We are a toy maker with our own plastics moulding shop, and our retailers want a programmable toy humanoid robot for children aged five and up.
It will sell on the mass market, so cost matters in every choice.

1. Volume is 50,000 a year. Assembly is by hand, with screwdrivers, small presses, glue and soldering irons. We have no plastic welding. Tools with side movements load our small toolroom, so few pieces may need them.
2. It travels forwards and backwards and turns on the spot on hard, dry indoor floors, at 0.15 m/s or more. Its legs must appear to walk.
3. It stays upright on a 5° slope, whichever way it faces.
4. It dances: under power the arms swing and the head turns at least 20° each way, at 45 cycles a minute or more.
5. A child can pose the arms, elbows and hands, and they stay put with a 20 g prop in each hand. Holding a moving arm or the head must damage nothing.
6. The eyes show changing expressions, and it plays speech and music.
7. It obeys our existing hand-held infrared remote (38 kHz), plays back sequences keyed in on it, and reacts to a hand moved in front of the chest.
8. It runs on at most four AA cells (IEC R6, up to 14.5 mm diameter and 50.5 mm long). Cells are reached only with a tool, and the fastener stays with the cover. A cell put in backwards must do no harm.
9. With the arms hanging and the feet anywhere in their stride, it fits within 450 mm high, 250 mm wide and 200 mm deep. Mass with cells is at most 1.2 kg.
10. It must pass EN 71-1 and EN 62115. A jammed motor must not overheat.

The designer's answer:

## What the brief loads

I size for the 1.2 kg limit, or 11.8 N, and let one leg carry all of it when the toy leans. An arm held level is the worst pose. Taking 55 g at 70 mm for the arm and 20 g at 141 mm for the prop, the shoulder needs 0.038 + 0.028 = 0.066 N m.

## Walking without lifting a foot

| Choice | Option | Result |
|---|---|---|
| Travel | Powered legs that step | Standing on one foot needs 11.8 N × 44 mm = 0.52 N m at hip and ankle, with several motors per leg. Loses on cost and falls |
| | **Driven wheels in both feet** | Two motors glide, spin and shuffle |
| Leg | Thigh and foot in one rigid piece | A 14° stride tilts the foot by 14° and lifts the wheels |
| | **Thigh and hidden link as a parallelogram** | Feet stay flat and the torso upright |
| Dance | One motor each for two arms and the head | Three motors and three drives |
| | **One crank for all three** | One motor; arms and head always move together |

The wheels also push the legs. Running first one foot faster and then the other swings the 72 mm thighs ±14°, so each foot moves 72 × sin 14° = 17.4 mm either way. A rocker in the pelvis sends one leg back as the other goes forward. The ends of a slot round the link's stud stop the stride.

Each foot has two driven wheels and a free roller behind. A front roller hangs about 1 mm clear once the tyres are fitted, so it only stops tipping and the wheels keep their load.

## Foot drive

A 130-size brushed motor gives 1 mN m at 9,000 rpm on 6 V. Two 4:1 gear stages would run the toy at about 0.85 m/s, too fast for a walk. Three give 64:1, 141 rpm and, on tyres about 28.8 mm across when fitted, 0.21 m/s.

At 70% efficiency each foot has 0.045 N m, or 3.1 N at the floor. The pair gives 6.2 N. A 5° slope with 5% rolling drag needs 1.0 + 0.6 = 1.6 N.

In a walk the main board keeps the slower foot rolling at two thirds of full speed, 0.14 m/s. The toy then averages (0.21 + 0.14) / 2 = 0.175 m/s. With the slower foot stopped it would average 0.21 / 2 = 0.105 m/s, short of the 0.15 m/s asked. The feet pass each other at 0.07 m/s, so a full swing of 4 × 17.4 = 70 mm takes 1 s.

The last gear slides on a 3 mm square shaft. The wheels press onto its ends, and their hubs are the bearings' journals. Gear pins lie trapped between case and lid.

## Hips and knees

The link stands only 15 mm behind the thigh's pivots, so play matters. Hence steel pins at the knee and a steel stud at the link's top, each pressed into one member and 0.08 mm loose in the other. The hip itself is a 12 mm moulded trunnion with 0.15 mm play. Round the loop that makes 0.39 mm, or 1.5° of torso lean. An 8 mm steel dowel joins the glass-filled hip carriers, so the legs brace each other.

## One crank for arms and head

A third motor turns the crank through 151:1, at 60 rpm. At 66% efficiency that gives 1 mN m × 151 × 0.66 = 0.10 N m, or 0.17 N m at the current limit, where the motor makes 1.7 mN m. Its 8.5 mm throw, 20 mm below the shoulder axis, rocks two slotted levers by asin(8.5/20) = 25°. A fork on the left lever turns the neck by 24°. At worst the crank carries 8.5/11.5 = 0.74 of one lever's torque and 8.5/28.5 = 0.30 of the other's.

| Load on the crank | Needs | Has |
|---|---|---|
| Both arms level with props, one forward and one back | (0.74 + 0.30) × 0.066 = 0.07 N m | 0.10 N m rated |
| One arm held, the other hanging | 0.74 × 0.2 = 0.15 N m | 0.17 N m at the current limit |
| Both arms held | 1.04 × 0.2 = 0.21 N m | Motor stalls |

Each arm is driven through a toothed clutch under a spring of about 25 N, which I expect to slip near 0.2 N m. The neck slips on a squeezed O-ring. O-rings also hold arm raise, elbow, wrist and thumb in any position, where detents would give steps.

## Pieces, materials and processes

| Family | Material | Process and what it asks |
|---|---|---|
| Shells, hands, covers, door | ABS | Injection moulded; 2 mm general walls, draft, limbs split into halves so most tools pull straight |
| Visor | Smoked polycarbonate | Injection moulded, gated at a hidden ear |
| Gears, wheels, cranks, links, rollers | Acetal | Injection moulded; runs on steel and nylon |
| Gear cases and lids, shoulder levers | PA6 | Injection moulded; bearings are plain bores |
| Hip carriers, rocker | PA6-GF30 | Injection moulded, for stiffness |
| Tyres | TPE | Moulded, stretched over the rims |
| Square shafts | Mild steel, zinc plated | Sawn bar |
| Cell contacts | Nickel-plated steel | Stamped |
| Springs | Spring steel | Coiled |
| Boards | FR4 | Etched and populated |

At 50,000 a year moulds pay for themselves, and each colour can be its own moulding. Only the toe bands are painted.

Bought parts are the motors, switches, speaker, O-rings, standard pins, screws, a brass insert and the cells.

## Cells, boards and leads

Four AA cells lie across the back. Each plus contact sits 0.5 mm behind the shoulders of its window, out of reach of a reversed cell's flat end. The door swings in on two hooks, and its screw is captive.

The main board limits each motor to 0.56 A and switches off a stalled one. A chest board carries the infrared receiver between two emitters, each in its own dark tube. The eyes are 24 LEDs behind the visor.

A twin lead runs down each leg close to the hip and knee axes, where the stride moves it least. The eye cable passes through the hollow neck. The arms carry no wires.

## Building and opening it

Foot drives, legs, arms, head and body drive are built separately. The two legs join on the hip dowel inside the pelvis. Drive, head, arms and legs are then laid into the open torso back, and the leads are plugged in. The torso front closes over them with six screws, and its ribs lock the arms. Service runs in reverse; the hip covers unsnap to reach the hip screws.

## Check against the brief

| Need | Verdict |
|---|---|
| 1 Volume, cost, labour | Suits moulding; cost still has to be worked out. A few tools still need slides, such as the hands' and the drive wheel's. 67 thread-forming screws are the price of having no welding |
| 2 Travel | Gliding, 0.21 m/s calculated: met. Walking, with the slower foot at two thirds of full speed, (0.21 + 0.14) / 2 = 0.175 m/s calculated: speed met on 6 V, though below 6 × 0.15 / 0.175 = 5.1 V that foot must be slowed less; whether that still looks like walking has to be tried. Turning on the spot scrubs the paired wheels: to be tested, with harder tyres as the remedy. Moves are timed, so distance drifts as cells fade |
| 3 Slope | About 10° to tip forwards with arms hanging, from 41 mm of support, a centre of mass taken at 189 mm and 2° of rocking onto the front rollers. Both arms level forwards with props move that centre 13 mm forwards and leave about 6°, less the torso's lean, so 5° isn't shown; to be tested, and the front rollers must move forwards if it tips |
| 4 Dance | 25° arms, 24° head for the 20° asked, 60 cycles/min for 45: met |
| 5 Posing and holding | Clutch and O-ring friction, and the body's gear teeth with one arm held, to be tested. The idle motor must also hold the crank against 0.07 N m from level arms with props; if it yields, the crank needs a brake. With both arms held, or one arm and the head, the motor stalls and must be switched off |
| 6, 7 Eyes, sound, remote, gestures | Speaker, leads and bare boards are drawn. LEDs, infrared parts and circuits aren't in the model yet; to be tested with their software |
| 8 Cells | Met: 14.7 mm pitch for 14.5 mm cells, 4.8 mm left for the spring behind a 50.5 mm one, a captive screw, and 0.5 mm between a reversed cell and its plus contact |
| 9 Size | About 403 × 226 × 176 mm of the 450 × 250 × 200 allowed, and 242 mm wide with palms turned outward and thumbs open: met |
| 9 Mass | Estimated 980 g of 1,200; to be weighed |
| 10 Standards, jammed motor | To be tested. A jammed motor makes 1.6 W of heat until cut-off; its temperature must be measured, also with the cut-off failed |

Weak spots, of which the last stays open:
- The 1.5° lean moves the crown about 5.5 mm.
- The sole clears the floor by only 2.3 mm at the heel, so rugs and sills stop it.
- At the current limit the body's last gear teeth carry 0.17 N m / 10 mm = 17 N. With a form factor of 0.3 their roots see 17 / (3 × 0.5 × 0.3) = 38 MPa, below acetal's yield near 65 MPa, but only for the moment before cut-off. One held arm brings no cut-off, and its 0.15 N m puts 15 / (3 × 0.5 × 0.3) = 33 MPa on them at each turn; unless a life test clears them, the last gears must be wider or the clutch springs softer.

design.py (build123d, millimetres) builds the pieces and their assembly, and ends with product, the parts list, where each made piece names the folder of its shop programs. Its other words: bodies: what moves as one, the first standing still; joins: how the copies of a body hold; joints: a tree, each at 0 in the pose drawn; stops: copies that meet at the end of a range; loops: pins that close a linkage; couples: gears, screws, belts and cables; followers: pushed along until they touch; rolls: how it runs on the floor; springs: their two ends; cables: drawn only; order: each copy with the way it comes from, and how far; show: about six seconds of the product at work; along: threaded on before the wire is fixed; yearly: how many are made in a year; spec: the ratings, loads, sizes and flows of such a product; drives: what moves each axis; tools: tool points with their payload. Part 1 of 3:

FILE: design.py
import math
from functools import cache

from build123d import *


# Astro Bot, a toy humanoid that glides and shuffles on wheels in its feet. It faces -y, and +x is its left.
# Limbs are drawn for the left side; the right ones are the same pieces turned round, or their mirror images.
sides = (1, -1)
wall = 2
draft, pin_draft, end_draft = 1, 0.6, 2
gap = 0.15  # a side, between mouldings that fit or run

# axes
head_z = 364
shoulder_x, shoulder_z = 75.5, 299
elbow_out, elbow_drop = 6.5, 53
forearm_length = 58
leg_x, hip_y, hip_z = 44, -3, 189
thigh_length = 72
link_offset = 15  # the hidden leg link stands this far behind hip and knee

# ranges; the crank swings the shoulders by 25 degrees each way and the neck by 24, and a hand turns head and arms on their clutches until they meet the torso
neck_turn, arm_swing, arm_raise, elbow_flex, thumb_open, stride = 26, 125, 80, 90, 30, 14

arm_pose, arm_spread, elbow_pose = 20, 7, {1: 78, -1: 49}
step = thigh_length * math.sin(math.radians(stride))
knee_z = hip_z - thigh_length * math.cos(math.radians(stride))

# screwed joints, for 2.6 mm thread-forming screws
screw_d, pilot_d, clear_d = 2.6, 2.05, 2.9
boss_d, spigot_d, spigot_length = 5.8, 5, 1.2
well_d, well_bore, well_floor = 8.6, 5.8, 3
board_thickness = 1.6

# ---------------------------------------------------------------- modelling aids
# "axis" is a mould's pull, "x", "y" or "z". A place across it is (y, z), (x, z) or (x, y); a height lies along it.
def spot(axis, at, height):
    a, b = at[:2]
    return Vector({"x": (height, a, b), "y": (a, height, b), "z": (a, b, height)}[axis])


def lean(length, degrees=draft):
    return abs(length) * math.tan(math.radians(degrees))


def polar(radius, degrees, centre=(0, 0)):
    return centre[0] + radius * math.cos(math.radians(degrees)), centre[1] + radius * math.sin(math.radians(degrees))


def rect(a0, a1, b0, b1, r=0):
    return [(a0, b0, r), (a1, b0, r), (a1, b1, r), (a0, b1, r)]


def both(half):
    """An outline and its mirror image about the first coordinate's zero."""
    return [*half, *((-p[0], *p[1:]) for p in half[::-1] if p[0])]


def inset(corners, by):
    """The outline with each side moved inward."""
    pts = [Vector(*p[:2]) for p in corners]
    turn = math.copysign(1, sum(p.cross(q).Z for p, q in zip(pts, pts[1:] + pts[:1])))
    out = []
    for k, p in enumerate(pts):
        m, n = (Vector(0, 0, turn).cross(d).normalized() for d in (p - pts[k - 1], pts[(k + 1) % len(pts)] - p))
        q, r = p + (m + n) * (by / (1 + m.dot(n))), (*corners[k], 0)[2]
        out.append((q.X, q.Y, r and max(r - by * math.copysign(1, turn * m.cross(n).Z), 0.6)))
    return out


def outline(corners):
    """A closed wire through corners (a, b) or (a, b, radius)."""
    pts, bends = [Vector(*p[:2]) for p in corners], []
    for k, p in enumerate(pts):
        r, u, v = (*corners[k], 0)[2], (pts[k - 1] - p).normalized(), (pts[(k + 1) % len(pts)] - p).normalized()
        half = math.radians(u.get_angle(v)) / 2
        bends.append([p + u * (r / math.tan(half)), p + (u + v).normalized() * (r / math.sin(half) - r), p + v * (r / math.tan(half))] if r else [p])
    edges = []
    for bend, after in zip(bends, bends[1:] + bends[:1]):
        if len(bend) == 3:
            edges.append(Edge.make_three_point_arc(*bend))
        if (after[0] - bend[-1]).length > 1e-6:
            edges.append(Edge.make_line(bend[-1], after[0]))
    return Wire(edges)


def slab(axis, corners, root, tip, taper=draft):
    """An outline at height root, extruded to tip and narrowing on the way."""
    plane = Plane(spot(axis, (0, 0), root), spot(axis, (1, 0), 0), spot(axis, (0, 0), tip - root))
    flip = round(plane.y_dir.dot(spot(axis, (0, 1), 0)))
    corners = [(p[0], flip * p[1], *p[2:]) for p in corners]
    if sum(p[0] * q[1] - p[1] * q[0] for p, q in zip(corners, corners[1:] + corners[:1])) < 0:
        corners.reverse()
    face, way = Face(outline(corners)), Vector(0, 0, abs(tip - root))
    return plane.location * (Solid.extrude_taper(face, way, taper) if taper else Solid.extrude(face, way))


def block(x0, x1, y0, y1, z0, z1):
    return slab("z", rect(x0, x1, y0, y1), z0, z1, 0)


def turned(axis, at, profile):
    """A profile of (radius, height) revolved; one that doesn't start on the axis is a ring."""
    points = [spot(axis, polar(r, 37, at), h) for r, h in profile]
    return Solid.revolve(Face(Wire.make_polygon(points)), 360, Axis(spot(axis, at, 0), spot(axis, (0, 0), 1)))


def peg(axis, at, d, root, tip, taper=pin_draft):
    """A boss, pin or hole of diameter d at its tip, wider toward its root."""
    return turned(axis, at, [(0, root), (d / 2 + lean(tip - root, taper), root), (d / 2, tip), (0, tip)])


def even(rows, count):
    """Rows of numbers at even steps of the first, on curves that pass through the given ones and never overshoot."""
    steps = [b[0] - a[0] for a, b in zip(rows, rows[1:])]
    rates = [[(v - u) / h for u, v in zip(a, b)] for a, b, h in zip(rows, rows[1:], steps)]
    slopes = [rates[0], *([2 * p * q / (p + q) if p * q > 0 else 0 for p, q in zip(a, b)] for a, b in zip(rates, rates[1:])), rates[-1]]
    out = []
    for i in range(count):
        s, k = i * sum(steps) / (count - 1), 0
        while k < len(steps) - 1 and s > steps[k]:
            s, k = s - steps[k], k + 1
        t, h = s / steps[k], steps[k]
        out.append([(1 + 2 * t) * (1 - t) ** 2 * a + t * (1 - t) ** 2 * h * p + t * t * (3 - 2 * t) * b + t * t * (t - 1) * h * q for a, b, p, q in zip(rows[k], rows[k + 1], slopes[k], slopes[k + 1])])
    return out


def lofted(sections, axes, side, creases, ruled):
    """Lofts sections (station, tilt, points). The points (across, up from the seam) guide a curve that has corners at "creases".
    axes names the directions across, up and along; tilt slopes a section for draft."""
    wires = []
    for station, tilt, points in sections:
        pts = [Vector([dict(zip(axes, (u, side * v, station + v * math.tan(math.radians(tilt)))))[a] for a in "xyz"]) for u, v in points]
        cuts, edges = [0, *creases, len(pts) - 1], []
        for run in (pts[a:b + 1] for a, b in zip(cuts, cuts[1:])):
            edges.append(Edge.make_line(*run) if len(run) == 2 else Edge.make_bspline(run, [0, 0, *range(len(run) - 1), len(run) - 2, len(run) - 2], 2))
        wires.append(Wire([*edges, Edge.make_line(pts[-1], pts[0])]))
    return Solid.make_loft(wires, ruled)


def hull(rows, t, axes, side, creases=(), smooth=0, tilt=(end_draft, end_draft), ends=(1, 1)):
    """Half a body through rows (station, points), set in by the thickness t all round. smooth: the number of sections of a flowing loft; ends: how many t each end is set in."""
    flat = [[w, *(c for p in points for c in p)] for w, points in rows]
    flat = even(flat, smooth) if smooth else flat
    for k, near, way in ((0, 1, ends[0]), (-1, -2, -ends[1])):
        flat[k] = [a + (b - a) * way * t / (flat[near][0] - flat[k][0]) for a, b in zip(flat[k], flat[near])]
    rows = [(r[0], [Vector(u, v) for u, v in zip(r[1::2], r[2::2])]) for r in flat]
    sections = []
    for k, (w, pts) in enumerate(rows):
        turn, sides = math.copysign(1, pts[0].X - pts[-1].X), []
        for j in range(len(pts) - 1):
            n = Vector(0, 0, turn).cross(pts[j + 1] - pts[j]).normalized()
            slopes = [n.dot(q[j] + q[j + 1] - pts[j] - pts[j + 1]) / (2 * (x - w)) for x, q in rows[max(k - 1, 0):k + 2] if x != w]
            sides.append((n, t * sum(math.hypot(1, s) for s in slopes) / len(slopes)))
        seam, points = (Vector(0, 1), -abs(t) / 2), []
        for p, (m, a), (n, b) in zip(pts, [seam, *sides], [*sides, seam]):
            cross = m.cross(n).Z
            q = p + (Vector(a * n.Y - b * m.Y, b * m.X - a * n.X) / cross if abs(cross) > 0.5 else (m * a + n * b) / (1 + m.dot(n)))
            points.append((q.X, q.Y))
        sections.append((w, tilt[0] * (k == 0) - tilt[1] * (k == len(rows) - 1), points))
    return lofted(sections, axes, side, creases, not smooth)


def oval(u0, u1, high, full, below=0):
    """Guide points of half an oval; full is 0.42 for an ellipse and more for a squarer one."""
    mid, half, slope = (u0 + u1) / 2, (u1 - u0) / 2, lean(full * high, end_draft)
    return [(u1, -below), (u1 - slope, full * high), (mid + full * half, high), (mid - full * half, high), (u0 + slope, full * high), (u0, -below)]


def dome(station, rise, power, u0, u1, high, full, below):
    """Sections that close an oval over rise, from its widest to its pole."""
    mid, half, sections = (u0 + u1) / 2, (u1 - u0) / 2, []
    for a in (math.radians(7 * k) for k in range(13)):
        r = (math.cos(a) ** power + math.sin(a) ** power) ** (-1 / power)
        f, h = r * math.cos(a), r * math.sin(a)
        sections.append((station + rise * h, -math.copysign(end_draft, rise) * math.sin(a), oval(mid - f * half, mid + f * half, f * high, full, below)))
    return sections


def rod(axis, at, d, start, end):
    return peg(axis, at, d, start, end, 0)


def arc_slot(axis, centre, radius, start, end, width, low, high):
    """A slot along an arc, with round ends about the angles start and end."""
    at = lambda r, a, about=centre: spot(axis, polar(r, a, about), low)
    mid, r = (start + end) / 2, width / 2
    arcs = [(at(radius + r, start), at(radius + r, mid), at(radius + r, end)), (at(radius + r, end), at(r, end + 90, polar(radius, end, centre)), at(radius - r, end)),
            (at(radius - r, end), at(radius - r, mid), at(radius - r, start)), (at(radius - r, start), at(r, start - 90, polar(radius, start, centre)), at(radius + r, start))]
    return Solid.extrude(Face(Wire([Edge.make_three_point_arc(*a) for a in arcs])), spot(axis, (0, 0), high - low))


def paired(places):
    return [(s * p[0], *p[1:]) for p in places for s in sides]


def mirrored(make):
    with BuildPart() as part:
        add(make().mirror(Plane.YZ))
    return part.part


# A screwed seam: one half has bosses, whose spigots enter the floors of the other half's wells. A place is (a, b, depth of the pilot hole).
def bosses(axis, places, side, tip=-2, d=boss_d):
    return [peg(axis, p, d, side * 50, side * tip) for p in places]


def spigots(axis, places, side, d=spigot_d):
    return [rod(axis, p, d, side * 2, -side * spigot_length) for p in places]


def pilot(axis, at, mouth, floor):
    """A drafted hole for a screw; it has its nominal size 5 mm in."""
    return peg(axis, at, pilot_d - 2 * lean(abs(floor - mouth) - 5, pin_draft), mouth, floor)


def pilots(axis, places, side, mouth=-2):
    return [pilot(axis, p, side * mouth, side * p[2]) for p in places]


def wells(axis, places, side, seat=0):
    socket, bore, floor = spigot_d / 2 + gap, well_bore / 2, well_floor + seat
    profile = [(0, -2), (socket, -2), (socket, spigot_length + seat), (clear_d / 2, spigot_length + seat), (clear_d / 2, floor), (bore, floor), (bore + lean(50, pin_draft), 50), (0, 50)]
    return [turned(axis, p, [(r, side * h) for r, h in profile]) for p in places]


# ---------------------------------------------------------------- head, about its centre
# Each form is half a body, set in by the thickness t: a shell is form(0) less form(wall).
head_half_width, head_depth, head_waist, head_crown, head_chin = 35, {-1: 36, 1: 40}, -6, 42, 29
head_screws = paired([(26.5, -19, 19), (25, 19, 16)])
visor_outline = both([(0, -28), (21.3, -27.5, 8), (23.3, 25.5, 15), (0, 26.6)])
visor_seat, visor_ear, mask_thickness = -15, 1.5, 2
eye_screws = paired([(26.4, 3, 23)])
eye_pitch, eye_start, eye_low = 5, 4.8, 1
eye_dots = paired([(eye_start + column * eye_pitch, eye_low + row * eye_pitch) for column in range(4) for row in range(3)])
eye_plug = (0, -9)
eye_board_y = visor_seat + visor_ear + mask_thickness
eye_board_outline = both([(30, -14, 2), (30, 14.5, 7)])
ear_r, ear_pad, ear_top = 16.5, 35.3, 41.5
ear_seat = ear_pad - wall - 0.1
neck_r, neck_journal_r, neck_bore_r, neck_key = 16, 13, 11, 4
neck_pad_z = -32
neck_ball_d, neck_ball_x, neck_ball_z, neck_ball_tip = 4.6, 23.3, 319, 24.6
# The neck crank turns the post through a greased O-ring, squeezed 13%, that slips at about 0.15 N m
neck_ring, neck_ring_z, neck_ring_gap, neck_crank_z, neck_lug = (26, 1.5), 320.1, 1.3, (315.6, 321.3), 1


@cache
def skull(t, side):
    size = (t - head_half_width, head_half_width - t, head_depth[side] - t, 0.5, t / 2)
    return lofted(dome(head_waist, t - head_chin, 3.2, *size)[:0:-1] + dome(head_waist, head_crown - t, 2.55, *size), "xyz", side, (), False)


def head_form(t, side):
    ring = rod("x", (0, 0), 2 * (ear_r - t), -40, 40) + slab("y", rect(-40, 40, 10, 18.3 - t), -side * t / 2, side * (5 - t / 2), end_draft)
    return skull(t, side) + (ring & slab("y", rect(t - ear_pad, ear_pad - t, -20, 20), -side * t / 2, side * 20))


def head_notches():
    """Seats in the seam for the neck post, its keys and the ears."""
    ears = [rod("x", (0, 0), boss_d + 2 * gap + 0.2, s * 30, s * 38) for s in sides]
    return [rod("z", (0, 0), 2 * (neck_journal_r + gap), -39, -29), block(-neck_r, neck_r, -neck_key / 2 - gap, neck_key / 2 + gap, -38, -30), *ears]


def head_room(side, standing):
    pad = slab("y", rect(-19, 19, -40, neck_pad_z + lean(32)), side * 30, -side * 2)
    return head_form(wall, side).cut(pad, *standing)


def make_head_front():
    with BuildPart() as part:
        add(head_form(0, -1))
        add(head_room(-1, bosses("y", head_screws, -1) + bosses("y", eye_screws, -1, -visor_seat)), mode=Mode.SUBTRACT)
        add(spigots("y", head_screws, -1))
        add(slab("y", inset(visor_outline, -gap - lean(26)), -14, -40), mode=Mode.SUBTRACT)
        add(head_notches() + pilots("y", head_screws, -1) + pilots("y", eye_screws, -1, 14), mode=Mode.SUBTRACT)
    return part.part


def make_head_back():
    with BuildPart() as part:
        add(head_form(0, 1))
        add(head_room(1, bosses("y", head_screws, 1, d=well_d)), mode=Mode.SUBTRACT)
        add(head_notches() + wells("y", head_screws, 1), mode=Mode.SUBTRACT)
    return part.part


def visor_form(t):
    back = visor_seat + visor_ear
    return skull(t, -1) & slab("y", inset(visor_outline, 0.7 * t - lean(24) + gap), back + t, -40)


def make_visor():
    with BuildPart() as part:
        add(visor_form(0))
        add(slab("y", rect(-29.5, 29.5, -1, 7, 2), visor_seat + visor_ear, visor_seat))
        add([visor_form(wall), *(rod("y", p, clear_d, -16, -13) for p in eye_screws)], mode=Mode.SUBTRACT)
    return part.part


def make_eye_mask():
    with BuildPart() as part:
        with BuildSketch(Plane.XZ.offset(-eye_board_y)):
            add(Face(outline(both([(29.5, -2.5, 2), (29.5, 14.5, 7)]))))
            with Locations(*eye_dots):
                Rectangle(3.9, 3.2, mode=Mode.SUBTRACT)
            with Locations(*(p[:2] for p in eye_screws)):
                Circle(clear_d / 2, mode=Mode.SUBTRACT)
        extrude(amount=mask_thickness)
    return part.part


def bare_board(corners, holes):
    """Boards are drawn flat, underside on z = 0."""
    with BuildPart() as part:
        with BuildSketch():
            add(Face(outline(corners)))
            with Locations(*(p[:2] for p in holes)):
                Circle(clear_d / 2, mode=Mode.SUBTRACT)
        extrude(amount=board_thickness)
    return part.part


def make_eye_board():
    return bare_board(eye_board_outline, eye_screws)


def ear_form(t):
    back, rim = ear_pad + 0.05, ear_pad + 1.5
    if t:
        return turned("x", (0, 0), [(0, back - 1), (11.5, back - 1), (11.3, back + 0.8), (7, back + 3), (0, ear_top - t)])
    base = [spot("x", (r, 0), h) for r, h in [(0, ear_top), (0, back), (ear_r - 0.3, back), (ear_r - 0.35, back + 0.8), (ear_r - 1, rim), (13.5, rim + 0.1)]]
    crown = Edge.make_spline([base[-1], spot("x", (8.5, 0), ear_top - 1.5), base[0]], [(1, -1, 0), (0, -1, 0)])
    return Solid.revolve(Face(Wire([*(Edge.make_line(p, q) for p, q in zip(base, base[1:])), crown])), 360, Axis.X)


def make_ear_cap():
    """Its boss lies in the head's seam, and a flanged screw holds it from inside."""
    with BuildPart() as part:
        add(ear_form(0))
        add(ear_form(wall), mode=Mode.SUBTRACT)
        add(peg("x", (0, 0), boss_d, ear_top - 1, ear_seat))
        add(rod("x", (0, 0), pilot_d, ear_seat, ear_top - 1.5), mode=Mode.SUBTRACT)
    return part.part


neck_profile = [(0, 313.4), (12.6, 313.8), (13, 314.2), (13, 321.4), (15.5, 321.7), (15.5, 323.1), (13, 323.4), (13, 326.55), (neck_r, 326.8), (neck_r, 328.9), (13, 329.2),
                (13, 332.4), (15.5, 332.7), (15.5, 334.1), (0, 335)]


def neck_bore():
    return peg("z", (0, 0), 2 * neck_bore_r - 0.5, 340, 312)


def make_neck_post():
    """Drawn at its height above the floor. Its keys turn the head and stop in the torso, and two bayonet lugs carry the neck crank."""
    reach = neck_journal_r + neck_lug
    with BuildPart() as part:
        add(turned("z", (0, 0), neck_profile))
        add([slab("y", key, 0, s * neck_key / 2) for s in sides for key in (rect(-15.3, 15.3, 322.5, 333), rect(-reach, reach, 314.1, neck_crank_z[0] - 0.1))])
        add(neck_bore(), mode=Mode.SUBTRACT)
    return part.part


def make_neck_crank():
    """Its ball runs in the left shoulder lever. The notches for the post's lugs lie a quarter turn away, beyond any slip."""
    (low, high), bore, seat = neck_crank_z, neck_journal_r + gap, neck_journal_r + neck_ring_gap
    with BuildPart() as part:
        add(turned("z", (0, 0), [(bore, low), (neck_r - 0.2, low), (neck_r, neck_ball_z), (neck_r - 0.1, high), (seat + 0.4, high), (seat, high - 0.5), (seat, neck_ball_z), (bore, neck_ball_z)]))
        add(turned("x", (0, neck_ball_z), [(0, 15), (2.2, 15), (1.5, 21.3), (1.5, neck_ball_x), (0, neck_ball_x)]))
        with Locations((neck_ball_x, 0, neck_ball_z)):
            Sphere(neck_ball_d / 2, rotation=(90, 0, 0))
        add(block(neck_ball_tip, 30, -3, 3, low, high + 1), mode=Mode.SUBTRACT)
        add(block(-neck_key / 2 - 0.3, neck_key / 2 + 0.3, -20, 20, low - 1, high) & rod("z", (0, 0), 2 * seat - 0.2, low - 1, high), mode=Mode.SUBTRACT)
    return part.part


def neck_stops():
    """Notches beside the torso's neck hole, in which the post's keys run."""
    root = polar(neck_key / 2, neck_turn + 90)
    tip = polar(20, neck_turn, root)
    return [slab("z", [(s * x, k * y) for k, (x, y) in ((1, root), (1, tip), (-1, tip), (-1, root))], 321, 330, 0) & rod("z", (0, 0), 31.3, 321, 330) for s in sides]


# ---------------------------------------------------------------- torso and pelvis, at their heights above the floor
# Rows: a height, then (x, depth) from the side seam toward the middle. Side -1 is the front half, 1 the back.
torso_top, torso_bottom, back_y = 326.5, 212.5, 38
chest_rows = {-1: [(230, [(47, 0), (45.5, 36)]), (271, [(51, 0), (50, 36)]), (318, [(51, 0), (50, 36)]), (torso_top, [(48.5, 0), (47.3, 36)])],
              1: [(216, [(46, 0), (45, 14), (37, back_y)]), (271, [(51, 0), (50, 14), (38, back_y)]), (318, [(51, 0), (50, 18), (38, back_y)]), (torso_top, [(48.5, 0), (47.5, 18), (37, back_y)])]}
belly_rows = {-1: [(torso_bottom, [(46, 0), (45, 16), (37.5, 28), (18, 38)]), (219, [(51, 0), (49.5, 18), (41, 34), (20, 43)]), (234, [(52.5, 0), (51, 19), (43.5, 38.5), (22, 46)]), (275, [(54.2, 0), (53.3, 19), (45, 38.5), (22, 46)])],
              1: [(torso_bottom, [(46, 0), (45, 12), (33, 30)]), (219, [(51, 0), (50, 14), (38, 35)]), (234, [(52.5, 0), (51.5, 15), (39.5, 35)]), (275, [(54.2, 0), (53.3, 16), (40.5, 35)])]}
belly_top = {-1: [(-60, 225), (-40, 237), (-33, 238), (-10, 270.5), (5, 271.5)], 1: [(60, 246), (12, 267), (-5, 273)]}
deck_low_y, deck_high_y = -31, -20
deck_line = [(-60, 237), (deck_low_y, 238.3), (deck_low_y, 274), (deck_high_y, 296), (deck_high_y, 345)]
wing_rows = [(42, [(303, 0), (304, 16), (318, 20), (325.3, 19), (326, 0)]), (53, [(309.7, 0), (310.7, 15), (319, 18.5), (325.3, 17), (326, 0)]), (65, [(321.2, 0), (321.5, 8), (322.5, 9), (323.7, 8), (324.1, 0)])]
fin_rows = {-1: [(320, [(44, 0), (43, 17.5), (24.5, 17.5), (23.5, 0)]), (329.5, [(38.5, 0), (37, 12.5), (29.8, 12.5), (29, 0)]), (333, [(36.5, 0), (36.2, 5), (31.3, 5), (31, 0)])], 1: [(319, [(44.5, 0), (43, 35), (24.5, 35), (23, 0)]), (333, [(36.5, 0), (35.8, 20), (31.7, 20), (31, 0)])]}
collar_r, collar_x, shoulder_shaft_d = 11.5, 54.2, 10
torso_screws = paired([(42.5, 262, 20), (33, 318, 17)])
waist_screws = paired([(38, 222, 22)])  # they also clamp the pelvis
surround_screws = paired([(36, 255, 38), (45, 300, 27)])
panel_screws = paired([(21, 271.3, 45.5), (33, 309, 35)])
main_board_y, main_board_z = -25.5, 254
main_board_outline, main_board_holes = rect(-36, 36, -22, 22, 2), paired([(32, -10), (32, 11)])
main_board_screws = [(x, main_board_z + z, 33) for x, z in main_board_holes]
plug_pitch = 2  # JST PH plugs
main_plugs = {"left foot": (-16, -15.5), "switch": (-5, -15.5), "battery": (5, -15.5), "right foot": (16, -15.5), "chest": (7, 15.5),
              "body motor": (26, -3), "home": (26, 4), "speaker": (-27, -3), "eyes": (12, 8)}
gearbox_screws, lug_spigot_d = [(23, 232, 17), (23, 257, 17), (-8, 248, 17)], 4.4
deck_window = rect(-15, 15, 284, 312, 3)

# four AA cells (IEC R6) lie across the back
cell_d, cell_length, cell_pitch, cell_y = 14.3, 50.3, 14.7, 28.6
cell_z = [228 + k * cell_pitch for k in range(4)]
bay_floor, bay_half, door_y, cell_rib_gap = 21.2, 26.5, 36.2, 2.8
bay_outline = rect(-bay_half, bay_half, cell_z[0] - 7.6, cell_z[3] + 7.6, 1)
contact_x, contact_thickness, contact_width, contact_height = 28.6, 0.4, 11, 14.7
contact_places = [(1, (cell_z[0] + cell_z[1]) / 2, 2), (1, (cell_z[2] + cell_z[3]) / 2, 2), (-1, (cell_z[1] + cell_z[2]) / 2, 2), (-1, cell_z[0], 1), (-1, cell_z[3], 1)]  # end, height, cells
# A plus contact is a dimple 0.5 behind the shoulders of its window, so that a reversed cell doesn't touch it. A minus contact has a coil spring round its dimple.
cell_ways, dimple_d, dimple_height, plus_window, minus_window = [(-1) ** k for k in range(4)], 2.2, 1.1, 6.4, 8.4
plate_x = contact_x - contact_thickness
plus_x, dimple_y = plate_x - dimple_height, cell_y - bay_floor - 0.1
cell_spring_wire, cell_spring_outer, cell_spring_coils, cell_spring_free = 0.5, 5.4, 3, 8.4  # 4.1 to 6.5 N on cells of 49.2 to 50.5
cell_spring_length = plate_x + plus_x - cell_length
tail_width, tail_length, tail_hole = 4, 6, 1.5
door_outline = both([(30, 218.7, 1.5), (34, 229, 2), (34, 282.5, 1.5)])
# The door swings in on two hooks. Its screw is captive: the thread passes a tapped hole in the door's cup, and runs in a brass insert
door_screw, door_tabs, door_swing = (33, sum(cell_z) / 4), (234, 276), 12
door_cup_d, door_cup_y, door_thread_d, door_waist_d, door_waist, insert_length = 6.8, 34.6, 2.5, 1.8, 6, 4
insert_y = door_y - door_waist + 0.2
speaker_d, speaker_z, speaker_height, speaker_y = 36, 302, 5.5, 34
speaker_screws = [(*polar(23, a, (0, speaker_z)), 36.5) for a in (15, 195)]
speaker_holes = [(0, speaker_z)] + [polar(r, 360 * k / n, (0, speaker_z)) for r, n in ((6, 6), (12, 12)) for k in range(n)]


def wide(rows):
    return [(z, both(points)) for z, points in rows]


def deck_y(place):
    return deck_low_y if place[1] < deck_line[2][1] else deck_high_y


def deck_room(t):
    """All that lies ahead of the deck on which the chest's covers sit."""
    return slab("x", inset([*deck_line, (-60, 345)], -t), -70, 70, 0)


def bay_form(t):
    """The cell bay and its door's recess, grown by t."""
    x, z0, z1 = contact_x + t * 0.8 + 0.2, bay_outline[0][1] - t * 0.8, bay_outline[2][1] + t * 0.8
    return [slab("y", rect(-x, x, z0, z1, 1.5), 40, bay_floor - t * 0.9, pin_draft), slab("y", inset(door_outline, -t * 0.8 - gap), 41, door_y - t * 0.8)]


@cache
def torso_form(t, side):
    with BuildPart() as form:
        add(hull(wide(belly_rows[side]), t, "xyz", side, (1, 2, 5, 6) if side < 0 else (1, 2, 3, 4)))
        add(slab("x", inset([*belly_top[side], (belly_top[side][-1][0], 200), (belly_top[side][0][0], 200)], t), -70, 70, 0), mode=Mode.INTERSECT)
        add(hull(wide(chest_rows[side]), t, "xyz", side, range(1, 2 * len(chest_rows[side][0][1]) - 1), tilt=(end_draft, 4)))
        fin = hull(fin_rows[side], t, "xyz", side, (1, 2), tilt=(0, 5), ends=(0, 1.5))
        wing = hull(wing_rows, t, "zyx", side, (2,), smooth=6, tilt=(0, 12), ends=(0, 1.6))
        collar = turned("x", (0, shoulder_z), [(0, 45), (collar_r - t, 45), (collar_r - t, collar_x - t - 0.6), (0, collar_x - t + 0.5)]) & block(40, 60, -side * t / 2, side * 20, 280, 320)
        for shape in (fin, wing, collar):
            add([shape, shape.mirror(Plane.YZ)])
        if side < 0:
            add(deck_room(t), mode=Mode.SUBTRACT)
    return form.part


def torso_notches():
    """Seats in the seam for neck, shoulder shafts and pelvis."""
    waist = [(x + gap, y + gap) for x, y in pelvis_rows[-1][1][1:]]
    return [rod("z", (0, 0), 2 * (neck_journal_r + gap), 321, 330).fuse(*neck_stops()), *(rod("x", (0, shoulder_z), shoulder_shaft_d + 2 * gap, s * 50, s * 56) for s in sides),
            slab("z", both([(0, -waist[1][1]), *((x, -y) for x, y in waist[::-1]), (pelvis_rows[-1][1][0][0] + gap, 0), *waist, (0, waist[1][1])]), 208, 217, 0)]


def make_torso_front():
    with BuildPart() as part:
        add(torso_form(0, -1))
        standing = bosses("y", torso_screws, -1) + bosses("y", waist_screws, -1, wall) + bosses("y", main_board_screws, -1, -main_board_y)
        standing += [slab("y", inset(rect(s * (spring_seat_x + spring_collar + 0.1), s * 56, shoulder_z + k * 5.6, shoulder_z + k * 7), -lean(21, pin_draft)), -21, 0, pin_draft) for s in sides for k in sides]
        add(torso_form(wall, -1).cut(*standing), mode=Mode.SUBTRACT)
        add(spigots("y", torso_screws, -1))
        add(torso_notches() + pilots("y", torso_screws + waist_screws, -1) + pilots("y", main_board_screws, -1, 24), mode=Mode.SUBTRACT)
        add([slab("y", deck_window, -30, -16), *(rod("y", p, clear_d, -33, -17) for p in surround_screws + panel_screws)], mode=Mode.SUBTRACT)
        add(rod("y", (0, 229), 2, -48, -42), mode=Mode.SUBTRACT)
    return part.part


def cell_ribs(root, tip):
    """They cradle the cells, from the bay's floor and from the door."""
    return [slab("y", rect(-23, 23, z + cell_pitch / 2 - 0.6, z + cell_pitch / 2 + 0.6), root, tip) for z in cell_z[:-1]]


def bay_pocket():
    """The cells' room, with a window at each end of a cell and a slot for each contact, which narrows at its foot to hold the contact back."""
    rooms = [(rect(end * (plate_x - play), end * contact_x, z - half, z + half), floor) for end, z, cells in contact_places for half in [contact_half(cells) + 0.05]
             for play, floor in ((0.1, bay_floor), (0.6, bay_floor + 3))]
    rooms += [(rect(end * 25, end * (plate_x + 0.1), z - width / 2, z + width / 2), bay_floor) for z, way in zip(cell_z, cell_ways) for end, width in ((way, plus_window), (-way, minus_window))]
    bay, *slots = (slab("y", inset(room, -lean(40 - bay_floor, pin_draft)), 40, floor, pin_draft) for room, floor in ((bay_outline, bay_floor), *rooms))
    return [bay.cut(*cell_ribs(bay_floor - 1, cell_y - cell_rib_gap)), *slots]


def door_recess():
    cup, insert, floor = door_cup_d / 2 + 0.2, (door_thread_d + 1) / 2, insert_y - insert_length - 1.2
    seat = [(0, 40), (cup + 0.1, 40), (cup, door_cup_y), (insert + 0.3, door_cup_y), (insert + 0.2, insert_y + 0.3), (insert, insert_y), (insert, floor), (0, floor)]
    top = max(corner[1] for corner in door_outline)
    nail_notch = slab("y", rect(-4, 4, top - 2, top + 1.2, 1), 40, door_y)  # it also clears the door's gate mark
    return [slab("y", inset(door_outline, -gap - 0.1), 40, door_y), nail_notch, turned("y", door_screw, seat)]


def tab_slots():
    return [slab("z", [(-36, 34), (-30.5, 34), (-30.5, 36.4), (-34.1, 36.4), (-34.1, 36), (-36, 36)], z - 4.2, z + 4.2, 0) for z in door_tabs]


def make_torso_back():
    with BuildPart() as part:
        add(torso_form(0, 1))
        standing = bosses("y", torso_screws, 1, d=well_d) + bosses("y", waist_screws, 1, wall, well_d) + bay_form(wall)
        standing += [peg("y", p, boss_d + 0.8, bay_floor, wall) for p in gearbox_screws] + [rod("y", p, lug_spigot_d, wall, 0.1) for p in gearbox_screws] + bosses("y", speaker_screws, 1, speaker_y - speaker_height)
        standing += [peg("y", door_screw, door_cup_d + 3.6, 40, door_cup_y - 1.6), peg("y", door_screw, 7.2, 40, insert_y - insert_length - 2.8)]
        standing.append(turned("y", (0, speaker_z), [(16.5, 40), (16.5, speaker_y), (speaker_d / 2 + gap, speaker_y), (speaker_d / 2 + 0.25, 32.5), (19.5, 32.5), (19.7, 40)]))
        add(torso_form(wall, 1).cut(*standing), mode=Mode.SUBTRACT)
        add([*door_recess(), *bay_pocket(), *tab_slots()], mode=Mode.SUBTRACT)
        add([block(-contact_x, -contact_x + 1, 18, 22, z - tail_width / 2 - 0.2, z + tail_width / 2 + 0.2) for _, z, cells in contact_places if cells == 1], mode=Mode.SUBTRACT)
        add(torso_notches() + wells("y", torso_screws, 1) + wells("y", waist_screws, 1, 1), mode=Mode.SUBTRACT)
        add(pilots("y", gearbox_screws, 1, 0) + pilots("y", speaker_screws, 1, 28), mode=Mode.SUBTRACT)
        add([rod("y", p, 2.2, 35.5, 39) for p in speaker_holes], mode=Mode.SUBTRACT)
    return part.part


def make_battery_door():
    with BuildPart() as part:
        add([slab("y", door_outline, door_y, back_y), *cell_ribs(door_y, cell_y + cell_rib_gap)])
        add([peg("y", door_screw, door_cup_d - 0.05, door_y, end, draft) for end in (back_y, door_cup_y)])
        for z in door_tabs:
            add([block(-34, -32.5, 34.4, door_y, z - 4, z + 4), block(-35.6, -34, 34.4, 35.9, z - 4, z + 4)])
        add([rod("y", door_screw, door_thread_d, 34, 39), rod("y", door_screw, 4.8, door_y, 39)], mode=Mode.SUBTRACT)
    return part.part


def contact_half(cells):
    return (contact_width + (cells - 1) * cell_pitch) / 2


def contact_blank(cells):
    """The flat outline of a contact: x across the cells, y up from the bay's floor. Barbs hold it in its slot, and a single one has a solder tail."""
    half = contact_half(cells)
    tail = [(0, -tail_length), (tail_width / 2, -tail_length, 0.5), (tail_width / 2, 0, 0.3)] if cells == 1 else [(0, 0)]
    return both([*tail[1:], (half, 0, 0.5), (half, 1.6), (half + 0.18, 3.2), (half, 3.6), (half, contact_height, 0.5)])


def dimple_places(cells):
    return [((k - (cells - 1) / 2) * cell_pitch, dimple_y) for k in range(cells)]


def contact_hole(cells):
    """The die's pilot hole, through which a lead is soldered on a single contact."""
    return 0, contact_height / 2 if cells > 1 else 2 - tail_length


def contact(cells):
    dimples = lambda base: [peg("z", p, dimple_d, base, base + dimple_height, 45) for p in dimple_places(cells)]
    with BuildPart() as part:
        with BuildSketch():
            add(Face(outline(contact_blank(cells))))
            with Locations(contact_hole(cells)):
                Circle(tail_hole / 2, mode=Mode.SUBTRACT)
        extrude(amount=contact_thickness)
        add(dimples(contact_thickness))
        add(dimples(0), mode=Mode.SUBTRACT)
    return part.part


def make_bridge_contact():
    return contact(2)


def make_end_contact():
    return contact(1)


def coil(outer, wire, length):
    with BuildPart() as part:
        with BuildSketch():
            Circle(outer / 2)
            Circle(outer / 2 - wire, mode=Mode.SUBTRACT)
        extrude(amount=length)
    return part.part


def make_cell_spring():
    return coil(cell_spring_outer, cell_spring_wire, cell_spring_length)


def make_speaker_clamp():
    with BuildPart() as part:
        with BuildSketch():
            SlotCenterToCenter(46, 7)
            with GridLocations(46, 1, 2, 1):
                Circle(clear_d / 2, mode=Mode.SUBTRACT)
        extrude(amount=wall)
    return part.part


# chest covers
breast_rows = [(238.6, [(38, 0), (37.3, 34), (30, 42), (16, 44)]), (247, [(46.5, 0), (45.8, 34), (34, 44), (16, 46)]), (268, [(50.4, 0), (49.6, 31), (34, 44.5), (16, 47.5)]),
               (284, [(50.6, 0), (50, 26), (38, 44), (16, 47)]), (300, [(50.6, 0), (50, 23), (40, 41), (16, 44)]), (314, [(50.4, 0), (49.8, 22), (42, 35), (16, 39)]), (325, [(48, 0), (47.4, 21), (41, 26), (16, 28)])]
panel_outline = both([(16, 263.5, 60), (29.5, 266.5, 1), (36.5, 295, 60), (46.5, 318, 6), (44, 335)])
panel_proud = 2.5
sensor_z, sensor_pitch, sensor_d, sensor_rim_d = 301.2, 9.5, 6, 7.8
receiver, emitters = (0, sensor_z), paired([(sensor_pitch, sensor_z)])
badge, badge_y = rect(-7.3, 7.3, 306.3, 318, 1.2), -45.6
button_z, button_r, button_y, button_flange_y, button_travel = 283, 7.8, -49.6, -44.6, 0.3
button_slack = 0.3  # idle travel, so that no stack of tolerances holds the switch down
chest_board_y, chest_board_z = -35.5, 291
emitter_tube_d, emitter_bore, emitter_tube_y = 6.8, 4.8, chest_board_y - 0.05  # each emitter stands in a black tube that reaches the board, so that no light strays to the receiver
chest_board_outline, chest_board_holes = rect(-21, 21, -15, 16, 2), paired([(16, -8)])
chest_board_screws = [(x, chest_board_z + z, 44.5) for x, z in chest_board_holes]
tact_height, chest_plug = 5, (-7, 5)


@cache
def breast_form(t, proud=0):
    """The chest's front, from which surround and panel are cut; the panel's lower end stands proud."""
    rows = [(z, both([(x, y + (k > 1) * proud * min(max(300 - z, 0) / 32, 1)) for k, (x, y) in enumerate(points)])) for z, points in breast_rows]
    return hull(rows, t, "xyz", -1, (1, 6), smooth=14, tilt=(end_draft, 3)) & deck_room(t / 2)


def deck_bosses(places):
    return [peg("y", p, boss_d, -55, -15) for p in places]


def panel_window(t):
    return slab("y", inset(panel_outline, t - 0.2), -15, -55, pin_draft)


def make_chest_surround():
    with BuildPart() as part:
        add(breast_form(0))
        add([breast_form(wall).cut(*deck_bosses(surround_screws)), panel_window(-gap)], mode=Mode.SUBTRACT)
        add([pilot("y", p, deck_y(p), -p[2]) for p in surround_screws], mode=Mode.SUBTRACT)
    return part.part


def hexagon(r, centre=(0, 0), turn=0, corner=0):
    return [(*polar(r, turn + 60 * k, centre), corner) for k in range(6)]


@cache
def panel_form(t):
    with BuildPart() as form:
        add(breast_form(t, panel_proud))
        add(panel_window(t * 0.8), mode=Mode.INTERSECT)
        roll = [(-33.5, 310.5, 320, 38), (-30, 309.8, 321, 41.5), (-7, 309.8, 321, 44.5), (7, 309.8, 321, 44.5), (30, 309.8, 321, 41.5), (33.5, 310.5, 320, 38)]
        add(hull([(x, oval(z0, z1, y - 29, 0.55)) for x, z0, z1, y in roll], t, "zyx", -1).translate((0, -29, 0)))
    return form.part


def make_chest_panel():
    with BuildPart() as part:
        add(panel_form(0))
        add(breast_form(-1, panel_proud) & slab("y", both([(29.5, 294, 3), (36, 313, 2)]), -33, -50, 3) & block(-40, 40, -55, -33, 280, 320) - breast_form(1, panel_proud))
        add([breast_form(-1.5, panel_proud) & peg("y", p, sensor_rim_d, -42.5, -48) for p in (receiver, *emitters)])
        add(slab("y", badge, -39, badge_y, 2))
        standing = deck_bosses(panel_screws) + bosses("y", chest_board_screws, -1, -chest_board_y) + [slab("y", hexagon(button_r + 2.4, (0, button_z)), -50, button_flange_y)]
        standing += [peg("y", p, emitter_tube_d, -46, emitter_tube_y, 5) for p in emitters]
        add(panel_form(wall).cut(*standing), mode=Mode.SUBTRACT)
        add([*(pilot("y", p, deck_y(p), -p[2]) for p in panel_screws), *pilots("y", chest_board_screws, -1, 34), slab("y", rect(-5.3, 5.3, 308.3, 316, 0.6), -30, -43.6)], mode=Mode.SUBTRACT)
        add([slab("y", hexagon(button_r + 0.45, (0, button_z), corner=1), -51, -44), slab("y", hexagon(button_r + 4, (0, button_z), corner=3), -51, -47.9, 40)], mode=Mode.SUBTRACT)
        add([peg("y", receiver, sensor_d, -49, -39), *(turned("y", p, [(0, -35), (emitter_bore / 2, -35), (sensor_d / 2, -43), (sensor_d / 2 + 0.1, -49), (0, -49)]) for p in emitters)], mode=Mode.SUBTRACT)
        add(slab("y", inset(badge, 1), badge_y - 1, badge_y + 0.5) - slab("y", inset(badge, 1.7), badge_y + 1, badge_y - 2), mode=Mode.SUBTRACT)
        add([rod("y", (s * 25, 287), 2, -50, -41) for s in sides], mode=Mode.SUBTRACT)
    return part.part


def make_power_button():
    flange_back, tip = button_flange_y + 1.2, chest_board_y - tact_height - button_slack
    with BuildPart() as part:
        add(slab("y", hexagon(button_r, corner=1), button_flange_y, button_y))
        add(slab("y", hexagon(button_r + 1.6, corner=1), button_flange_y, flange_back))
        add(slab("y", hexagon(button_r - 1.7, corner=1), flange_back, button_y + 1.6), mode=Mode.SUBTRACT)
        add(peg("y", (0, 0), 3.2, button_y + 1, tip))
    return part.part


def make_chest_board():
    return bare_board(chest_board_outline, chest_board_holes)


def make_main_board():
    return bare_board(main_board_outline, main_board_holes)


# pelvis
pelvis_rows = [(171, [(19, 0), (18.5, 6), (10, 8)]), (176, [(27, 0), (26.5, 14), (14, 16)]), (186, [(27, 0), (26.4, 20), (14, 22)]), (217.9, [(27, 0), (26.4, 20), (14, 22)])]
shield_rows = [(178, 6, 18.5), (181.5, 13, 22), (189, 17.5, 24.5), (198, 20, 26), (213.8, 20.5, 25)]  # height, half width, depth
inner_shield_rows = [(185.5, 5, 23.5), (188, 10.5, 25.3), (194, 14, 26.8), (202, 15.5, 27.3), (212.3, 16, 26.5)]
pelvis_screws = [(0, 178.5, 14)]
carrier_x, carrier_thickness, carrier_half, carrier_front, carrier_back = 21.2, 3, 11.5, -9.6, 20.5
carrier_outline = [(carrier_front, -carrier_half, 3), (10, -carrier_half, 4), (carrier_back, -4.5, 4), (carrier_back, 4.5, 4), (10, carrier_half, 4), (carrier_front, carrier_half, 3)]
hip_dowel_d, hip_dowel_length = 8, 40  # it joins the two carriers, so that the legs brace each other
rocker_offset, rocker_reach, rocker_thickness, rocker_ball_d, rocker_post_d = 12, 29, 3, 4.5, 5.6
rocker_y = hip_y - rocker_offset
rocker_tilt = math.degrees(math.asin(rocker_offset * math.tan(math.radians(stride)) / rocker_reach))
switch_y, switch_z, switch_size, switch_travel = 19.5, 203, (12.7, 6.4, 6.7), 2.2  # SS-12D10 slide switch
switch_knob, switch_pitch = 3.8, 4.7
switch_screws = [(0, switch_z + s * 6.5, 20) for s in sides]  # their flanges hold it in its seat


@cache
def pelvis_form(t, side):
    with BuildPart() as form:
        add(hull(wide(pelvis_rows), t, "xyz", side, (1, 4), ends=(1, -1)))
        if side < 0:
            add([hull([(z, oval(-x, x, y, 0.75)) for z, x, y in rows], t, "xyz", side, smooth=10) for rows in (shield_rows, inner_shield_rows)])
    return form.part


def carrier_wedge(by):
    """All that lies ahead of a carrier's tapered back, set in."""
    (y0, z0, _), (y1, z1, _) = carrier_outline[4], carrier_outline[3]
    corners = [(-20, z1 + (y1 + 20) * (z0 - z1) / (y1 - y0)), (y1, z1)]
    return slab("x", inset([(hip_y + y, hip_z + k * z) for k in sides for y, z in corners[::k]], by), -40, 40, 0)


def pelvis_notches(side):
    """Windows in the side walls, for hip carriers and rocker."""
    depth = hip_y + carrier_back if side > 0 else hip_y + carrier_front + 1.6
    cuts = [slab("y", rect(s * 18, s * 30, hip_z - carrier_half + 1.5, hip_z + carrier_half - 1.5), -side, depth) & carrier_wedge(0.9) for s in sides]
    return cuts + [slab("y", rect(s * 18.5, s * 29.5, hip_z - 5.5, hip_z + 5.5), 0, rocker_y - rocker_thickness / 2 - 0.3) for s in sides if side < 0]


def pelvis_tabs(side):
    """Ledges above and below the torso's floor, and gusseted tabs for the waist screws."""
    x, z = waist_screws[0][:2]
    tab = [(29, 215.1, 0), (x + 4.5, 215.1, 2), (x + 4.5, z + 4.5, 4), (30, z + 4.5, 3)]
    ledges = [slab("y", rect(s * 25.05, s * 33, 214.8, 217.8), 0, side * 18, end_draft) for s in sides]
    ledges += [slab("y", rect(-13.5, 13.5, low, high), side * 21, side * 25) for low, high in [(215.65, 217.1), *([(211, 213.1)] if side > 0 else [])]]
    gussets = [slab("y", rect(s * 30.4, s * 32.4, 216.5, z + 4), 0, side * 17, pin_draft) & slab("x", [(0, 216), (0, z + 4), (side * 16, 216)], -40, 40, 0) for s in sides]
    return ledges + gussets + [slab("y", [(s * a, b, r) for a, b, r in tab], 0, side * wall) for s in sides]


def pelvis_half(side, standing):
    rails = [slab("y", rect(s * (carrier_x - 2.4), s * 30, hip_z + k * (carrier_half - 2), hip_z + k * (carrier_half + 2.2)), side * 24, -side * 2) for s in sides for k in sides]
    depth = hip_y + (carrier_back + gap if side > 0 else carrier_front - gap)
    grow = 0.1 + lean(depth, pin_draft)
    with BuildPart() as half:
        add(pelvis_form(0, side))
        add(pelvis_form(wall, side).cut(*rails, *standing), mode=Mode.SUBTRACT)
        add(pelvis_tabs(side))
        add([slab("y", inset(rect(s * carrier_x, s * (carrier_x + carrier_thickness), hip_z - carrier_half, hip_z + carrier_half), -grow), -side * 0.5, depth, pin_draft) & carrier_wedge(-0.2) for s in sides], mode=Mode.SUBTRACT)
        add(pelvis_notches(side) + [rod("y", p, clear_d, -3, 3) for p in waist_screws], mode=Mode.SUBTRACT)
    return half.part


def make_pelvis_front():
    with BuildPart() as part:
        add(pelvis_half(-1, bosses("y", pelvis_screws, -1) + bosses("y", [(0, hip_z)], -1, -rocker_y + rocker_thickness / 2 + 0.1, 7.6)))
        r, tip = rocker_post_d / 2, rocker_y + rocker_thickness / 2
        add([*spigots("y", pelvis_screws, -1), turned("y", (0, hip_z), [(0, rocker_y - 2), (r, rocker_y - 2), (r, tip - 0.8), (r - 0.8, tip), (0, tip)])])
        add([*pilots("y", pelvis_screws, -1), peg("y", (0, hip_z), 2.4, tip + 1, -22.5)], mode=Mode.SUBTRACT)
    return part.part


def make_pelvis_back():
    length, depth, height = switch_size
    frame = slab("y", rect(-length / 2 - 1.7, length / 2 + 1.7, switch_z - height / 2 - 1.7, switch_z + height / 2 + 1.7), 24, switch_y - 3)
    with BuildPart() as part:
        add(pelvis_half(1, [*bosses("y", pelvis_screws, 1, d=well_d), frame, *bosses("y", switch_screws, 1, switch_y - depth + 0.05)]))
        add(block(-length / 2 - 0.1, length / 2 + 0.1, 12, switch_y, switch_z - height / 2 - 0.1, switch_z + height / 2 + 0.1), mode=Mode.SUBTRACT)
        add([block(-3.5, 3.5, 19, 24, switch_z - 2.3, switch_z + 2.3), *wells("y", pelvis_screws, 1), *pilots("y", switch_screws, 1, 12)], mode=Mode.SUBTRACT)
    return part.part


def make_leg_rocker():
    """It sends one leg back as the other goes forward. The hip carriers' ribs keep it on its post."""
    half = rocker_thickness / 2
    with BuildPart() as part:
        add(slab("y", both([(0, -7, 6), (rocker_reach - 1, -1.3), (rocker_reach - 1, 1.3), (0, 7, 6)]), -half, half, 0))
        with Locations(*((s * rocker_reach, 0, 0) for s in sides)):
            Sphere(rocker_ball_d / 2, rotation=(90, 0, 0))
        add(rod("y", (0, 0), rocker_post_d + gap, -2, 2), mode=Mode.SUBTRACT)
    return part.part


# ---------------------------------------------------------------- arms
# upper arm, about the shoulder's centre: z, x from and to, half depth
shoulder_r, band_r, band_half = 21, 20.6, 6.3
upper_arm_rows = [(-46, -3, 17, 7.6), (-40, -7, 19, 11.5), (-31, -12.5, 20.5, 16.3), (-18, -18, 21.3, 19.8), (0, -shoulder_r, shoulder_r, 20.8)]
upper_arm_screws = [(4, -31, 13)]
shoulder_pivot = [(0, 0, 10)]
shoulder_cap_d, shoulder_cap_y, cap_peg_d = 17, -22, 4.6
raise_stop_r, raise_stop_angle = (12.7, 16.5), 45  # a sector that stops the arm when it is raised sideways
lug_r, lug_half, elbow_half, elbow_cap_d = 8.8, 6.5, 18, 21
elbow_stop, elbow_screw_x = 7.2, 7  # throat and heel of the forearm's lug meet the upper arm this far from the pivot
ring_gap = 1.6  # O-rings (bore, cord), squeezed 20% once a joint's play is taken up, give the hand-set joints their friction
shoulder_ring, elbow_ring, wrist_ring, thumb_ring = (14, 2), (8, 2), (10, 2), (3.5, 1.5)
elbow_ring_seat, elbow_ring_floor, elbow_key = 12, -4, 2.4  # the elbow's ring lies sunk in the forearm and grips the pin, which a key holds in the upper arm's seam

# shoulder drive, by distance from the robot's middle
lever_x, lever_thickness, lever_journal_d, lever_journal_x, lever_seat_x = 20.4, 3.6, 11.5, 13.5, 18.6
clutch_x, clutch_teeth, clutch_tooth, clutch_r = lever_x + lever_thickness, 18, 0.6, 9
keyway, keyway_floor, shaft_tip_d, spring_seat_x, spring_collar = 2, 3.3, 6.4, 45, 2.2
arm_slide = 4.4  # an arm is laid into the torso's back this far out and pushed home; ribs in the torso's front then lock its collar
spring_wire, spring_outer, spring_coils, spring_free = 1.2, 16, 4, 34.5  # 26 N: the greased clutch slips at about 0.2 N m
spring_x = clutch_x + clutch_tooth + wall

crank_drop, crank_throw, crank_pin_d, crank_x = 20, 8.5, 4, 17.2


def knuckle(t, way):
    profile = [(0, lug_half + t), (9 - t, lug_half + t + 0.35), (9 - t, 11 + t / 2), (13.3 - t, 14.5 + t / 4), (13.3 - t, 15.9 - t / 4), (11.5 - t, elbow_half - t - 0.4), (0, elbow_half - t)]
    return turned("x", (0, -elbow_drop), [(r, elbow_out + way * x) for r, x in profile])


@cache
def upper_arm_form(t, side):
    rows, sections = even(upper_arm_rows, 12), []
    for k, (z, x0, x1, y) in enumerate(rows[:-1]):
        by = [t * math.hypot(1, (b - a) / (rows[k + 1][0] - z)) for a, b in zip(rows[k][1:], rows[k + 1][1:])]
        sections.append((z + t * (k == 0), end_draft * (k == 0), oval(x0 + by[0], x1 - by[1], y - by[2], 0.52, t / 2)))
    sections += dome(0, shoulder_r - t, 2, t - shoulder_r, shoulder_r - t, rows[-1][3] - t, 0.52, t / 2)
    with BuildPart() as form:
        add(lofted(sections, "xyz", -1, (), False))
        add([knuckle(t, way) & block(-30, 30, t / 2, -20, -70, -38) for way in sides])
        if side < 0:
            add(turned("y", (0, 0), [(0, -15), (12.8 - t, -15), (10 - t, shoulder_cap_y + t), (0, shoulder_cap_y + t)]))
        else:
            mirror(about=Plane.XZ, mode=Mode.REPLACE)
    return form.part


def upper_arm_notches(side):
    """The slot for the shoulder's band, and seats for the forearm's lug and the elbow's pin."""
    at, slot = (0, -elbow_drop), side * (band_half + 2 * gap)
    return [slab("y", [(-30, -13), (-15, -13), (15, -9), (30, -9), (30, 30), (-30, 30)], -side, slot), peg("y", (0, 0), 2 * band_r + 0.6, -side, slot, draft),
            slab("y", rect(elbow_out - lug_half - 0.3, elbow_out + lug_half + 0.3, -50, -42.5), -side, side * 4.6), rod("x", at, 2 * lug_r + 0.6, elbow_out - lug_half - gap, elbow_out + lug_half + gap), rod("x", at, well_d + 0.7, elbow_out - 21, elbow_out + 11),
            rod("x", at, boss_d + 0.6, elbow_out + 14, elbow_out + 21), slab("y", rect(elbow_out - 21, elbow_out - 14, -elbow_drop - 7, -elbow_drop + 7), -side, side * (elbow_key / 2 + 0.05))]


def friction_rib(side, tip):
    r = shoulder_ring[0] / 2
    return turned("y", (0, 0), [(r - 0.55, side * 24), (r + 0.15, side * tip), (r + 1.5, side * tip), (r + 2.2, side * 24)])


def upper_arm_half(side, standing):
    """Bosses and ribs reach into the slot, so they are set in after it is cut."""
    with BuildPart() as half:
        add(upper_arm_form(0, side))
        add([upper_arm_form(wall, side), *upper_arm_notches(side)], mode=Mode.SUBTRACT)
        add([shape & upper_arm_form(wall / 2, side) for shape in standing])
    return half.part


def make_left_upper_arm_front():
    middle, (inner, outer) = -arm_raise / 2 - arm_spread - 90, raise_stop_r
    stop = [polar(r, middle + way * k * raise_stop_angle / 2) for r, way in ((outer, 1), (inner, -1)) for k in (-1, 0, 1)]
    with BuildPart() as part:
        add(upper_arm_half(-1, [*bosses("y", upper_arm_screws, -1, 0), *bosses("y", shoulder_pivot, -1, 0, well_d - 0.6), friction_rib(-1, 1), slab("y", inset(stop, -lean(23, pin_draft) - 0.1), -24, -1.1, pin_draft)]))
        add(slab("y", stop, -2, 1, 0))
        add(spigots("y", upper_arm_screws + shoulder_pivot, -1))
        add(pilots("y", upper_arm_screws + shoulder_pivot, -1) + [rod("y", (0, 0), cap_peg_d, -24, shoulder_cap_y + 3), peg("y", (0, 0), cap_peg_d - 0.5, -20, -11.5, 1.5)], mode=Mode.SUBTRACT)
    return part.part


def make_left_upper_arm_back():
    with BuildPart() as part:
        add(upper_arm_half(1, [*bosses("y", upper_arm_screws + shoulder_pivot, 1, 0, well_d), friction_rib(1, 1 + ring_gap)]))
        add(wells("y", upper_arm_screws + shoulder_pivot, 1), mode=Mode.SUBTRACT)
    return part.part


def make_right_upper_arm_front():
    return mirrored(make_left_upper_arm_front)


def make_right_upper_arm_back():
    return mirrored(make_left_upper_arm_back)


def make_shoulder_cap():
    r = shoulder_cap_d / 2
    with BuildPart() as part:
        add(turned("y", (0, 0), [(0, 0), (r, 0), (r - 0.1, -1.2), (r - 0.6, -1.6), (0, -1.6)]))
        add(turned("y", (0, 0), [(0.8, 0), (cap_peg_d / 2 - 0.05, 0), (cap_peg_d / 2 - 0.05, 2.8), (cap_peg_d / 2 - 0.2, 3), (cap_peg_d / 2 - 0.4, 5), (0.9, 5)]))
    return part.part


def shoulder_pilot():
    return rod("x", (0, 0), pilot_d, lever_seat_x - shoulder_x - 1, lever_seat_x - shoulder_x + 7.5)


def make_shoulder_hub():
    """The band on which the arm is raised sideways, and the shaft that swings it. Its two coring slots are the clutch disc's keyways."""
    x = lambda from_middle: from_middle - shoulder_x
    bore, shaft = well_d / 2 + gap + 0.05, shoulder_shaft_d / 2
    half = [(bore, 0), (bore + 0.1, 4), (shoulder_ring[0] / 2 - 0.4, 4), (shoulder_ring[0] / 2 - 0.3, 1), (band_r - 2, 1), (band_r - 1.9, band_half), (band_r - 0.45, band_half), (band_r - 0.15, 0.3), (band_r, 0)]
    with BuildPart() as part:
        add(turned("y", (0, 0), half + [(r, -h) for r, h in half[-2:0:-1]]))
        add(turned("x", (0, 0), [(0, x(56.5)), (6.1, x(56.3)), (6.1, x(54.5)), (shaft, x(54.4)), (shaft, x(spring_seat_x + spring_collar)), (8, x(spring_seat_x + spring_collar - 0.15)), (8, x(spring_seat_x + 0.1)), (0, x(spring_seat_x - 0.3))]))
        add(rod("x", (0, 0), shoulder_shaft_d, x(spring_seat_x + 1), x(clutch_x + 1)))
        add(rod("x", (0, 0), shaft_tip_d, x(26), x(lever_seat_x)))
        half_key = keyway / 2 + lean(4.4, pin_draft)
        add([slab("y", rect(x(start), x(53.5), -half_key, half_key), s * 9, s * floor, pin_draft) for s in sides for start, floor in ((clutch_x, keyway_floor), (28, 1))], mode=Mode.SUBTRACT)
        sweep, section = arm_raise + raise_stop_angle + 0.2, rect(raise_stop_r[0] - 0.6, raise_stop_r[1] + 0.3, -2, 2)
        add([Solid.revolve(Face(outline(section)), sweep, Axis.Y).rotate(Axis.Y, 90 - sweep / 2), shoulder_pilot()], mode=Mode.SUBTRACT)
    return part.part


def clutch_ring(root, way, turn):
    """V-shaped face teeth, with flanks of 30 degrees."""
    pitch, teeth = 360 / clutch_teeth, []
    for k in range(clutch_teeth):
        corners = [(-0.45, -0.1), (-0.45, 0), (-0.04, clutch_tooth), (0.04, clutch_tooth), (0.45, 0), (0.45, -0.1)]
        teeth.append(Solid.make_loft([Wire.make_polygon([spot("x", polar(r / math.cos(math.radians(a * pitch)), (k + turn + a) * pitch), root + way * h) for a, h in corners]) for r in (6, clutch_r - 0.2)], True))
    return teeth


def make_shoulder_lever():
    """The crank pin runs in its long slot, and on the left side the neck's ball in its fork."""
    slot, fork, reach = crank_pin_d / 2 + 0.1, neck_ball_d / 2 + 0.1, crank_drop + crank_throw
    with BuildPart() as part:
        with BuildSketch(Plane.YZ.offset(lever_x)):
            Circle(clutch_r)
            add(Face(outline(both([(slot + 2.6, -reach - slot - 2.4, 4), (6.5, 0), (fork + 2.4, 23.5, 1)]))))
            add(Face(outline(rect(-slot, slot, -reach - slot, crank_throw - crank_drop + slot, slot))), mode=Mode.SUBTRACT)
            add(Face(outline(rect(-fork, fork, 15, 30, 2))), mode=Mode.SUBTRACT)
        extrude(amount=lever_thickness)
        add([rod("x", (0, 0), lever_journal_d, lever_journal_x + 0.5, lever_x), peg("x", (0, 0), lever_journal_d - 1, lever_journal_x + 0.5, lever_journal_x, 45), rod("x", (0, 0), 14.5, crank_x, lever_x), *clutch_ring(clutch_x, 1, 0)])
        add([rod("x", (0, 0), shaft_tip_d + 0.2, lever_seat_x, clutch_x + 1), peg("x", (0, 0), 8.5, lever_journal_x - 1, lever_seat_x)], mode=Mode.SUBTRACT)
    return part.part


def make_clutch_disc():
    back = clutch_x + clutch_tooth
    with BuildPart() as part:
        add(turned("x", (0, 0), [(0, back), (clutch_r, back), (clutch_r, spring_x), (6.65, spring_x), (6.55, spring_x + 4), (0, spring_x + 4)]))
        add(clutch_ring(back, -1, 0.5))
        add(rod("x", (0, 0), shoulder_shaft_d + 2 * gap, back - 1, spring_x + 5), mode=Mode.SUBTRACT)
        add([slab("x", rect(s * (keyway_floor + gap), s * 5.6, 0.1 - keyway / 2, keyway / 2 - 0.1), back, spring_x + 4, pin_draft) for s in sides])
    return part.part


def make_clutch_spring():
    return coil(spring_outer, spring_wire, spring_seat_x - spring_x)


def make_elbow_cap():
    r, tip = elbow_cap_d / 2, elbow_screw_x
    with BuildPart() as part:
        add(turned("x", (0, 0), [(0, elbow_half - 0.1), (r, elbow_half - 0.1), (r - 0.1, elbow_half + 1.1), (r - 0.6, elbow_half + 1.5), (0, elbow_half + 1.5)]))
        add([peg("x", (0, 0), boss_d, elbow_half, tip + spigot_length), rod("x", (0, 0), spigot_d, tip + 2, tip)])
        add(pilot("x", (0, 0), tip - 1, elbow_half - 0.5), mode=Mode.SUBTRACT)
    return part.part
